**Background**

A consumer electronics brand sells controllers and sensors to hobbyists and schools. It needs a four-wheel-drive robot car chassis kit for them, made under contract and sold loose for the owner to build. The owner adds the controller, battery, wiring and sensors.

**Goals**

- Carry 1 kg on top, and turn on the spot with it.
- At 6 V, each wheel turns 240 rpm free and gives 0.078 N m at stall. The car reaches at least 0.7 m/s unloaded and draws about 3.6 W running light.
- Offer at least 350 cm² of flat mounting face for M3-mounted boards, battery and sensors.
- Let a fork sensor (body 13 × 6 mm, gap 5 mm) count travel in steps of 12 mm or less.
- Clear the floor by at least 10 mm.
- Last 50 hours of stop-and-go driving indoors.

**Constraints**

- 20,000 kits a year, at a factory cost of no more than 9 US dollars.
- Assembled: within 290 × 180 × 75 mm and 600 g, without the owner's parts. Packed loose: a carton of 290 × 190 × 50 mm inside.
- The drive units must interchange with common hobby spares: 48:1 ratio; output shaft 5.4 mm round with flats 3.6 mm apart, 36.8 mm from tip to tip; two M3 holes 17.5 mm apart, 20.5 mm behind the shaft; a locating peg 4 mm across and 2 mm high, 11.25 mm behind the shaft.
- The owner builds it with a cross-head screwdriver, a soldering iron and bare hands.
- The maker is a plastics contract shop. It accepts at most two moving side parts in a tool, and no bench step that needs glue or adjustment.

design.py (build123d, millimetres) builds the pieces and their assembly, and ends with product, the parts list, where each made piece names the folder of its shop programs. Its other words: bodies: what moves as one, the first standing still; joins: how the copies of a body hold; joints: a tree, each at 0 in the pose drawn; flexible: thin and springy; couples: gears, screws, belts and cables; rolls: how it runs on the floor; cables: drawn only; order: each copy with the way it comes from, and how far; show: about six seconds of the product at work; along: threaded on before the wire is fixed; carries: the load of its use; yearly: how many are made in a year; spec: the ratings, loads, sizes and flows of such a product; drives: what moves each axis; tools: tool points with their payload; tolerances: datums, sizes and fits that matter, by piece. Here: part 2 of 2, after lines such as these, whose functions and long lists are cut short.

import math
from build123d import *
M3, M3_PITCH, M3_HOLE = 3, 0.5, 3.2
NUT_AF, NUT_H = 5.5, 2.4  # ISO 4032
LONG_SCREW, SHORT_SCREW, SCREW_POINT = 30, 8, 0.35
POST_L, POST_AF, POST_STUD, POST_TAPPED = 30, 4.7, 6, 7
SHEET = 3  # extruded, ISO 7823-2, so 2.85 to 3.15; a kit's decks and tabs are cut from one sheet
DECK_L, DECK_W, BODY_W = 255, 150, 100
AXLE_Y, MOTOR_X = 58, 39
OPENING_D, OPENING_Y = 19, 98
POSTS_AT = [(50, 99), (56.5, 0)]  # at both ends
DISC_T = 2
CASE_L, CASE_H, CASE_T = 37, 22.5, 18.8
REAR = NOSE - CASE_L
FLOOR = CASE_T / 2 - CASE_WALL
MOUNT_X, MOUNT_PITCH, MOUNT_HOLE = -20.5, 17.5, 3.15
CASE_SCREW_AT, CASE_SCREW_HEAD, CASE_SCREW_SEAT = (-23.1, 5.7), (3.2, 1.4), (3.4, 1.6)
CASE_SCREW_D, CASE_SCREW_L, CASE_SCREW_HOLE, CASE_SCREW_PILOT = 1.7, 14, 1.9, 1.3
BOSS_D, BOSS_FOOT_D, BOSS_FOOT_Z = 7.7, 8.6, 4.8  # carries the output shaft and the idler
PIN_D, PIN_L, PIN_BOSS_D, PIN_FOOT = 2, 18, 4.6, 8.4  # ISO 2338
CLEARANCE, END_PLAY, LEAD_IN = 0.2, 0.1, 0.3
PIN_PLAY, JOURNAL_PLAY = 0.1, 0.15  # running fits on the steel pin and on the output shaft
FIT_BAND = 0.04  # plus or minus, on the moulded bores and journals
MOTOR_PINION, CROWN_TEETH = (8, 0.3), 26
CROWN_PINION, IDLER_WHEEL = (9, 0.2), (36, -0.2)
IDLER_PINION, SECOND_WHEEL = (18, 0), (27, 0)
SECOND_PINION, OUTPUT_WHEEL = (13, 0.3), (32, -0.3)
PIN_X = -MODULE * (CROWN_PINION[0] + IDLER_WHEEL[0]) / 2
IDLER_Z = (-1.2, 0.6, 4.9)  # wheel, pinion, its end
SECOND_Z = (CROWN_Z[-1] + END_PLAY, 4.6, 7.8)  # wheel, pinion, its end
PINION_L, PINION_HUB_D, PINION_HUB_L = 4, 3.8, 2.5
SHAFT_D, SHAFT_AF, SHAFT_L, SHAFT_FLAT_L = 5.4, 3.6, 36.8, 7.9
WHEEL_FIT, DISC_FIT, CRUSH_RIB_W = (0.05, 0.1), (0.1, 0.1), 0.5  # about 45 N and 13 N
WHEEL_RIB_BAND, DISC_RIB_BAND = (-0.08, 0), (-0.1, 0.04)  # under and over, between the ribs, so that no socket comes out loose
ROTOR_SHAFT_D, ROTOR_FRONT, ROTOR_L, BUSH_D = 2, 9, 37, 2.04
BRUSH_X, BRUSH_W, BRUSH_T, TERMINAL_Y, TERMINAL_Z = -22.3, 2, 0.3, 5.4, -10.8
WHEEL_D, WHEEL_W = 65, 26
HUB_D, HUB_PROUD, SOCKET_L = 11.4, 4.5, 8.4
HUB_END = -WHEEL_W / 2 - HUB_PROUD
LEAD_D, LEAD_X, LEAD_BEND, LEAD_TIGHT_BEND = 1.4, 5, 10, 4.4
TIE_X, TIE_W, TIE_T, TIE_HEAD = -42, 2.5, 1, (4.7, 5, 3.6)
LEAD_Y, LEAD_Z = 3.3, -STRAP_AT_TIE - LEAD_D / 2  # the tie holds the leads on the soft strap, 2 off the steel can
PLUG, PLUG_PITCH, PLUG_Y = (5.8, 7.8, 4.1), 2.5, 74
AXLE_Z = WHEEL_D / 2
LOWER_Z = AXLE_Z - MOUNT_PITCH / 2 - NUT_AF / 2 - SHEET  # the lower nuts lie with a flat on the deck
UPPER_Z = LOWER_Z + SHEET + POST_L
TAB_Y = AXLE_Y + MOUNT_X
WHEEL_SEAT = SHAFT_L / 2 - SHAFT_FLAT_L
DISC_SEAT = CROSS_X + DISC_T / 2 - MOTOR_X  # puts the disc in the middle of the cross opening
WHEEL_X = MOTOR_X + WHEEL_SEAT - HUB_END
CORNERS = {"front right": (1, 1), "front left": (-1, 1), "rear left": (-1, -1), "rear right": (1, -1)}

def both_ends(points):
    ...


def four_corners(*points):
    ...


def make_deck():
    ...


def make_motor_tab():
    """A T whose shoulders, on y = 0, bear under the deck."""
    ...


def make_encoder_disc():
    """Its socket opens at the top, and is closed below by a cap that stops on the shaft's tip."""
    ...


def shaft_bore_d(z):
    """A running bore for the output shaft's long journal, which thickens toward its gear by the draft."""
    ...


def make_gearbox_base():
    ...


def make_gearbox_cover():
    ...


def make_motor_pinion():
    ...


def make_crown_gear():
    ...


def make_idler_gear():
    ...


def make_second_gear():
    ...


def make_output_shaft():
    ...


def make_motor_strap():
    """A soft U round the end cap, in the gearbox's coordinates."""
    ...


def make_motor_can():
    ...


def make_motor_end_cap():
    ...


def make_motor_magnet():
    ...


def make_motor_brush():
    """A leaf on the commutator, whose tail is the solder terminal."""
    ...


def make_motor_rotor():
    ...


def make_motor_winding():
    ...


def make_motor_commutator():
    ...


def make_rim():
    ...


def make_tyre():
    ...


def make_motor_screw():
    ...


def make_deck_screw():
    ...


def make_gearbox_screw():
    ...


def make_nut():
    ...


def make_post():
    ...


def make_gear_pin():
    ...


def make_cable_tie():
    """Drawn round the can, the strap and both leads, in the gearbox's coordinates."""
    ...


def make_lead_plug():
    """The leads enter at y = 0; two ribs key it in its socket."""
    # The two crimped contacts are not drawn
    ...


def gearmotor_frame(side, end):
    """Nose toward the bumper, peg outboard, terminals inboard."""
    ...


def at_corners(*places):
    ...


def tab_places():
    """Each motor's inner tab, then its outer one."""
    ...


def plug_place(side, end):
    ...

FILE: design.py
def lead(side, end, pole):
    """From a motor's terminal onto the strap and under the tie, between the motor rows, up through the round opening and into its plug. Pole 1 is red."""
    # A side's two motors have red on the same terminal, so they turn together: the upper one in front, the lower one behind.
    # The left side has it on the other terminal, so red positive drives all four wheels the same way.
    frame, tie_edge = gearmotor_frame(side, end), TIE_X + TIE_W / 2
    spots = [(REAR + BRUSH_X, TERMINAL_Y, TERMINAL_Z + BRUSH_W / 2), (tie_edge - TIE_W, LEAD_Y, LEAD_Z), (tie_edge, LEAD_Y, LEAD_Z),
             (tie_edge + LEAD_TIGHT_BEND, LEAD_Y, LEAD_Z - LEAD_TIGHT_BEND)]
    terminal, under, tied, clear = [tuple(frame.from_local_coords((x, pole * side * y, z))) for x, y, z in spots]
    x, top = side * LEAD_X + pole * end * PLUG_PITCH / 2, UPPER_Z + SHEET
    way = [(terminal, Vector(0, end, -pole * end).normalized()), (under, (0, end, 0)), (tied, (0, end, 0)), (clear, (-side, 0, 0)),
           ((x, end * TAB_Y, AXLE_Z), (0, end, 0)),
           ((x, end * (OPENING_Y - LEAD_BEND), AXLE_Z), (0, end, 0)),
           ((x, end * OPENING_Y, AXLE_Z + LEAD_BEND), (0, 0, 1)),
           ((x, end * OPENING_Y, top), (0, 0, 1)),
           ((x, end * (OPENING_Y - LEAD_BEND / 2 - 1), top + LEAD_BEND / 2 + 1), (0, -end, 0)),
           ((x, end * PLUG_Y, top + PLUG[2] / 2), (0, -end, 0))]
    return {"d": LEAD_D, "finish": "red plastic" if pole == 1 else "black plastic", "through": [["chassis", list(at), list(heading)] for at, heading in way]}


if __name__ == "__main__":
    deck, tab, disc, rim, tyre = make_deck(), make_motor_tab(), make_encoder_disc(), make_rim(), make_tyre()
    base, cover, strap, pin = make_gearbox_base(), make_gearbox_cover(), make_motor_strap(), make_gear_pin()
    pinion, crown, idler, second, shaft = make_motor_pinion(), make_crown_gear(), make_idler_gear(), make_second_gear(), make_output_shaft()
    can, cap, magnet, brush = make_motor_can(), make_motor_end_cap(), make_motor_magnet(), make_motor_brush()
    rotor, winding, commutator = make_motor_rotor(), make_motor_winding(), make_motor_commutator()
    motor_screw, deck_screw, case_screw, nut, post, plug = make_motor_screw(), make_deck_screw(), make_gearbox_screw(), make_nut(), make_post(), make_lead_plug()
    tie = make_cable_tie()

    motor = Location((REAR, 0, 0))
    on_pin = Location((PIN_X, 0, 0), (0, 0, 180))  # half a turn brings a gap of each gear to the teeth that it drives
    on_rotor = Plane.YZ.offset(REAR + ROTOR_FRONT + END_PLAY).location * Rot(0, 0, 180 / MOTOR_PINION[0])
    brushes = [Location((REAR + BRUSH_X, 0, 0), (0, 0, turn)) for turn in (0, 180)]
    mounts, posts = both_ends([(MOUNT_X, MOUNT_PITCH / 2)]), four_corners(*POSTS_AT)
    tyres = [Plane(origin=(side * WHEEL_X, end * AXLE_Y, AXLE_Z), x_dir=(0, 0, -1), z_dir=(1, 0, 0)).location for side, end in CORNERS.values()]

    assembly = Compound(children=[
        Location((0, 0, LOWER_Z)) * deck,  # Deck-1
        Location((0, 0, UPPER_Z)) * deck,  # Deck-2
        *[place * tab for place in tab_places()],  # Motor tab
        *[place * base for place in at_corners(Rot(180, 0, 0))],  # Gearbox base
        *[place * cover for place in at_corners(Location())],  # Gearbox cover
        *[place * case_screw for place in at_corners(*[Pos(x, y, CASE_T / 2 - CASE_SCREW_SEAT[1]) for x, y in both_ends([CASE_SCREW_AT])])],  # Gearbox screw
        *[place * pin for place in at_corners(Pos(PIN_X, 0, -PIN_FOOT))],  # Gear pin
        *[place * pinion for place in at_corners(on_rotor)],  # Motor pinion
        *[place * crown for place in at_corners(on_pin)],  # Crown gear
        *[place * idler for place in at_corners(Location())],  # Idler gear
        *[place * second for place in at_corners(on_pin)],  # Second gear
        *[place * shaft for place in at_corners(Location())],  # Output shaft
        *[place * can for place in at_corners(motor)],  # Motor can
        *[place * cap for place in at_corners(motor)],  # Motor end cap
        *[place * magnet for place in at_corners(motor, motor * Rot(180, 0, 0))],  # Motor magnet
        *[place * brush for place in at_corners(*brushes)],  # Motor brush
        *[place * rotor for place in at_corners(motor)],  # Motor rotor
        *[place * winding for place in at_corners(motor)],  # Motor winding
        *[place * commutator for place in at_corners(motor)],  # Motor commutator
        *[place * strap for place in at_corners(Location())],  # Motor strap
        *[place * tie for place in at_corners(Location())],  # Cable tie
        *[place * disc for place in at_corners(Pos(0, 0, DISC_SEAT - DISC_T))],  # Encoder disc
        *[place * rim for place in at_corners(Pos(0, 0, WHEEL_X - MOTOR_X))],  # Rim
        *[place * tyre for place in tyres],  # Tyre
        *[place * motor_screw for place in at_corners(*[Pos(x, y, CASE_T / 2 + SHEET) for x, y in mounts])],  # Motor screw
        *[place * nut for place in at_corners(*[Pos(x, y, -CASE_T / 2 - SHEET - NUT_H) for x, y in mounts])],  # Nut
        *[Location((x, y, LOWER_Z + SHEET)) * post for x, y in posts],  # Post
        *[Location((x, y, LOWER_Z - NUT_H)) * nut for x, y in posts],  # Nut
        *[Location((x, y, UPPER_Z + SHEET)) * deck_screw for x, y in posts],  # Deck screw
        *[plug_place(*corner) * plug for corner in CORNERS.values()],  # Lead plug
    ])


# ---------------------------------------------------------------- the product

MOTOR = "small brushed DC motor 130, 6 V, 12500 rpm, with varistor ring, side terminals and knurled shaft"
YELLOW, WHITE = "#e6dc28 plastic", "white plastic"
MASKED = "#a3966c plastic"  # acrylic in its paper masking, as it is sold; the paper is no piece of its own
STALL_TORQUE = 0.078  # N m at each wheel
POST_COUNT = len(four_corners(*POSTS_AT))


def copies_of(piece, count, first=1):
    return [f"{piece}-{k}" for k in range(first, first + count)]


def names_at(n):
    """The names of a piece's one copy, and of its two copies, at the nth corner."""
    return lambda piece: f"{piece}-{n}", lambda piece: copies_of(piece, 2, 2 * n - 1)


def held_close(*points, band=(-FIT_BAND, FIT_BAND)):
    """The round faces at these points keep to the band."""
    return {"features": [{"at": list(point), "size": list(band)} for point in points]}


bodies = {"chassis": []}
joints, couples, joins, drives, wheels, mounting, wheel_fitting = [], [], [], [], [], [], []
for n, (corner, (side, end)) in enumerate(CORNERS.items(), 1):
    one, two = names_at(n)
    frame = gearmotor_frame(side, end)
    outboard, inboard, rearward = [side, 0, 0], [-side, 0, 0], [0, -end, 0]
    turning = [one("Motor rotor"), one("Motor winding"), one("Motor commutator")]
    standing = [one("Motor can"), one("Motor end cap"), *two("Motor magnet"), *two("Motor brush")]
    inner_tab, outer_tab = two("Motor tab")

    # Every axle turns about -x, so that a positive angle drives forward.
    for name, copies, x, axis in (("wheel", [one("Output shaft"), one("Encoder disc"), one("Rim"), one("Tyre")], 0, [-1, 0, 0]),
                                  ("second gear", [one("Second gear")], PIN_X, [-1, 0, 0]),
                                  ("idler gear", [one("Idler gear")], 0, [-1, 0, 0]),
                                  ("crown gear", [one("Crown gear")], PIN_X, [-1, 0, 0]),
                                  ("rotor", [*turning, one("Motor pinion")], REAR, [0, end, 0])):
        bodies[f"{corner} {name}"] = copies
        joints.append({"name": f"{corner} {name}", "type": "hinge", "on": "chassis", "moves": f"{corner} {name}", "at": list(frame.from_local_coords((x, 0, 0))), "axis": axis})
    for follows, drive, ratio, between in (("second gear", "wheel", -OUTPUT_WHEEL[0] / SECOND_PINION[0], ("Second gear", "Output shaft")),
                                           ("idler gear", "second gear", -SECOND_WHEEL[0] / IDLER_PINION[0], ("Idler gear", "Second gear")),
                                           ("crown gear", "idler gear", -IDLER_WHEEL[0] / CROWN_PINION[0], ("Crown gear", "Idler gear")),
                                           ("rotor", "crown gear", side * CROWN_TEETH / MOTOR_PINION[0], ("Motor pinion", "Crown gear"))):
        couples.append({"follows": f"{corner} {follows}", "drive": f"{corner} {drive}", "ratio": ratio, "between": [one(piece) for piece in between]})
    # At 6 V the gearmotor runs 240 rpm free and stalls at 0.8 kgf cm; a quarter of that is what it gives for long.
    # It carries its 1 kg straight and through wide curves. Spinning on the spot with it takes 0.06 to 0.07 N m on a smooth floor (friction 0.7),
    # for seconds only; on a floor that grips (friction 1) it spins with 0.5 kg, at 0.055 N m.
    drives.append({"joint": f"{corner} wheel", "by": [one("Motor can"), one("Motor rotor")], "rated": 0.02, "peak": STALL_TORQUE, "speed": 1440, "brake": False})
    wheels.append([f"{corner} wheel", one("Tyre")])

    # The gear pin may come out a slip fit, and is then kept by its two blind sockets
    joins += [[one("Gear pin"), one("Gearbox base"), "press"], [one("Motor pinion"), one("Motor rotor"), "press"],
              [one("Motor strap"), one("Gearbox base"), "snap"], [one("Motor strap"), one("Gearbox cover"), "snap"],
              [one("Encoder disc"), one("Output shaft"), "press"], [one("Rim"), one("Output shaft"), "press"],
              [one("Cable tie"), one("Motor can"), "tie"]]

    mounting += [
        {"group": f"{corner} gearmotor", "steps": [
            {"put": [one("Gearbox base")]},
            # The gears and the shaft's bores are greased before the cover goes on
            *[{"put": [one(piece)], "from": outboard, "travel": 35} for piece in ("Gear pin", "Crown gear", "Idler gear", "Second gear", "Output shaft", "Gearbox cover")],
            {"put": two("Gearbox screw"), "from": outboard, "travel": 20},
            {"group": f"{corner} motor", "steps": [{"put": standing + turning}, {"put": [one("Motor pinion")], "from": [0, end, 0], "travel": 10}]},
            {"put": [f"@{corner} motor"], "from": rearward, "travel": 25},
            {"put": [one("Motor strap")], "from": rearward, "travel": 30},
            {"put": [one("Cable tie")], "in_place": "tied"},  # the two leads are soldered on first and go under it
            {"put": [one("Encoder disc")], "from": inboard, "travel": 10}]},
        {"put": [f"@{corner} gearmotor"], "from": [0, 0, 1], "travel": 30},
        {"put": [inner_tab], "from": [0, 0, -1], "travel": 30},
        {"put": [outer_tab], "from": outboard, "travel": 20},
        # Finger-tight, 0.07 N m, holds the motor with 70 N a screw and keeps the acrylic beside the slot under 15 MPa.
        {"put": two("Motor screw"), "from": outboard, "travel": 35},
        # The nuts are plain and are held while the screws are turned; the deck holds the lower one
        {"put": two("Nut"), "from": inboard, "travel": 8}]
    wheel_fitting += [
        {"group": f"{corner} wheel", "steps": [{"put": [one("Rim")]}, {"put": [one("Tyre")], "from": outboard, "travel": 30}]},
        {"put": [f"@{corner} wheel"], "from": outboard, "travel": 20}]

product = {
    "name": "Four-wheel smart car chassis kit (4WD skid-steer robot car)",
    "yearly": 20000,
    "pieces": {
        "Deck": {"folder": "deck", "material": "acrylic", "finish": MASKED},
        "Motor tab": {"folder": "motor_tab", "material": "acrylic", "finish": MASKED},
        "Encoder disc": {"folder": "encoder_disc", "material": "ABS", "finish": "black plastic"},
        "Rim": {"folder": "rim", "material": "ABS", "finish": YELLOW},
        "Tyre": {"folder": "tyre", "material": "rubber NR", "finish": "black rubber"},
        "Gearbox base": {"folder": "gearbox_base", "material": "ABS", "finish": YELLOW},
        "Gearbox cover": {"folder": "gearbox_cover", "material": "ABS", "finish": YELLOW},
        "Motor pinion": {"folder": "motor_pinion", "material": "acetal (POM)", "finish": WHITE},
        "Crown gear": {"folder": "crown_gear", "material": "PA6", "finish": WHITE},
        "Idler gear": {"folder": "idler_gear", "material": "acetal (POM)", "finish": WHITE},
        "Second gear": {"folder": "second_gear", "material": "PA6", "finish": WHITE},
        "Output shaft": {"folder": "output_shaft", "material": "acetal (POM)", "finish": WHITE},
        "Motor strap": {"folder": "motor_strap", "material": "TPU", "finish": "clear", "flexible": True},
        "Motor can": {"bought": MOTOR, "material": "steel", "finish": "zinc steel", "grams": 5.5},
        "Motor end cap": {"bought": MOTOR, "material": "nylon", "finish": "black plastic", "grams": 0.9},
        "Motor magnet": {"bought": MOTOR, "material": "ferrite", "finish": "dark grey paint", "grams": 2},
        "Motor brush": {"bought": MOTOR, "material": "phosphor bronze", "finish": "copper", "grams": 0.06},
        "Motor rotor": {"bought": MOTOR, "material": "steel", "finish": "steel", "grams": 4.5},
        "Motor winding": {"bought": MOTOR, "material": "copper", "finish": "copper", "grams": 1.8},
        "Motor commutator": {"bought": MOTOR, "material": "copper", "finish": "copper", "grams": 0.3},
        "Gear pin": {"bought": f"ISO2338 {PIN_D}x{PIN_L}"},
        "Gearbox screw": {"bought": f"TAPPING {CASE_SCREW_D}x{CASE_SCREW_L}"},
        "Motor screw": {"bought": f"ISO7045 M{M3}x{LONG_SCREW}"},
        "Deck screw": {"bought": f"ISO7045 M{M3}x{SHORT_SCREW}"},
        "Nut": {"bought": f"ISO4032 M{M3}"},
        "Post": {"bought": f"male-female hexagon standoff M{M3} x {POST_L} + {POST_STUD}, {POST_AF} across flats, brass", "material": "brass", "finish": "brass", "grams": 4.8,
                 "threads": [{"male": True, "d": M3, "pitch": M3_PITCH, "from": [0, 0, 0], "to": [0, 0, -POST_STUD]},
                             {"male": False, "d": M3, "pitch": M3_PITCH, "from": [0, 0, POST_L], "to": [0, 0, POST_L - POST_TAPPED]}]},
        "Cable tie": {"bought": "cable tie 2.5 x 100, nylon, 80 N", "material": "pa66", "finish": "black plastic", "grams": 0.3, "flexible": True},
        "Lead plug": {"bought": "JST XH plug, 2 poles, 3 A", "material": "nylon", "finish": WHITE, "grams": 0.3},
    },
    "tolerances": {  # the fits that set the gears' centre distances, and the seats of pinion, wheel and disc
        "Gearbox base": held_close((0, 0, BOSS_FOOT_Z), (PIN_X, 0, FLOOR - 1)),
        "Gearbox cover": held_close((0, 0, CASE_T / 2 - 0.5), (PIN_X, 0, CASE_T / 2 - 0.5)),
        "Output shaft": held_close(*[((shaft_bore_d(-abs(z)) - JOURNAL_PLAY) / 2, 0, z) for z in (-BOSS_FOOT_Z, CASE_T / 2 - 0.5)],
                                   (SHAFT_D / 2, 0, WHEEL_SEAT + SHAFT_FLAT_L / 2), (SHAFT_D / 2, 0, DISC_SEAT - DISC_T / 2)),
        "Rim": held_close(((SHAFT_D - WHEEL_FIT[1]) / 2, 0, HUB_END + SOCKET_L / 2), band=WHEEL_RIB_BAND),
        "Encoder disc": held_close(((SHAFT_D - DISC_FIT[1]) / 2, 0, DISC_T / 2), band=DISC_RIB_BAND),
        "Motor pinion": held_close((0, 0, -PINION_L / 2)),
        "Crown gear": held_close((0, 0, 0)),
        "Idler gear": held_close((0, 0, IDLER_Z[1])),
        "Second gear": held_close((0, 0, SECOND_Z[1])),
    },
    "bodies": bodies,
    "joins": joins,
    "joints": joints,
    "couples": couples,
    "drives": drives,
    "rolls": {"along": [0, 1, 0], "wheels": wheels},
    "tools": [{"on": "Deck-2", "at": [0, 0, UPPER_Z + SHEET], "payload_kg": 1}],
    "carries": [{"on": ["Deck-2"], "newtons": 10}],
    # The kit has no supply, switch, board or leads. The owner adds the leads, ties and plugs drawn here; the cables end at the plugs.
    # Source: the owner's protected 7.4 V lithium-ion pack, 10 A, through a 7.5 A fuse and a 10 A switch that cuts all drives.
    # Rail: 6 V from an 8 A step-down regulator; 0.6 A running light, 3.2 to 4.8 A in a loaded spin, 4 to 6 A at a start or with all wheels stalled.
    # Dry AA cells are no source for the loaded car: they sag to 4 V, and turn only the bare chassis.
    # Drivers: a MOSFET H-bridge of 2 A for each motor. With the two 24 AWG leads it has 0.15 ohm, which leaves a stalled motor 5.8 V and 0.075 N m.
    # Right motors: Lead plug-1 (front) and Lead plug-4 (rear). Left motors: Lead plug-2 (front) and Lead plug-3 (rear).
    # The encoder discs have no wiring: the owner's fork sensors stand in the cross openings. There is no brake, fan or stop button.
    "cables": [lead(side, end, pole) for side, end in CORNERS.values() for pole in (1, -1)],
    "order": [
        {"put": ["Deck-1"]},
        *mounting,
        {"put": copies_of("Post", POST_COUNT), "from": [0, 0, 1], "travel": 15},
        {"put": copies_of("Nut", POST_COUNT, 2 * len(CORNERS) + 1), "from": [0, 0, -1], "travel": 10},
        {"put": ["Deck-2"], "from": [0, 0, 1], "travel": 20},
        {"put": copies_of("Deck screw", POST_COUNT), "from": [0, 0, 1], "travel": 15},
        # The plugs are on their leads already: they come up through the round openings and lie loose on the deck
        {"put": copies_of("Lead plug", len(CORNERS)), "from": [0, 0, 1], "travel": 15},
        *wheel_fitting,
    ],
    "show": [{"move": {"roll": 300}, "seconds": 2.5}, {"move": {"roll": -100}, "seconds": 2.5}, {"move": {"roll": 0}, "seconds": 1}],
    "spec": {"size": [DECK_L, 2 * WHEEL_X + WHEEL_W, WHEEL_D], "volts": 6, "watts": 3.6,  # running light
             "loads": [{"joint": f"{corner} wheel", "newton_metres": STALL_TORQUE} for corner in CORNERS],
             "grams": 500},
}
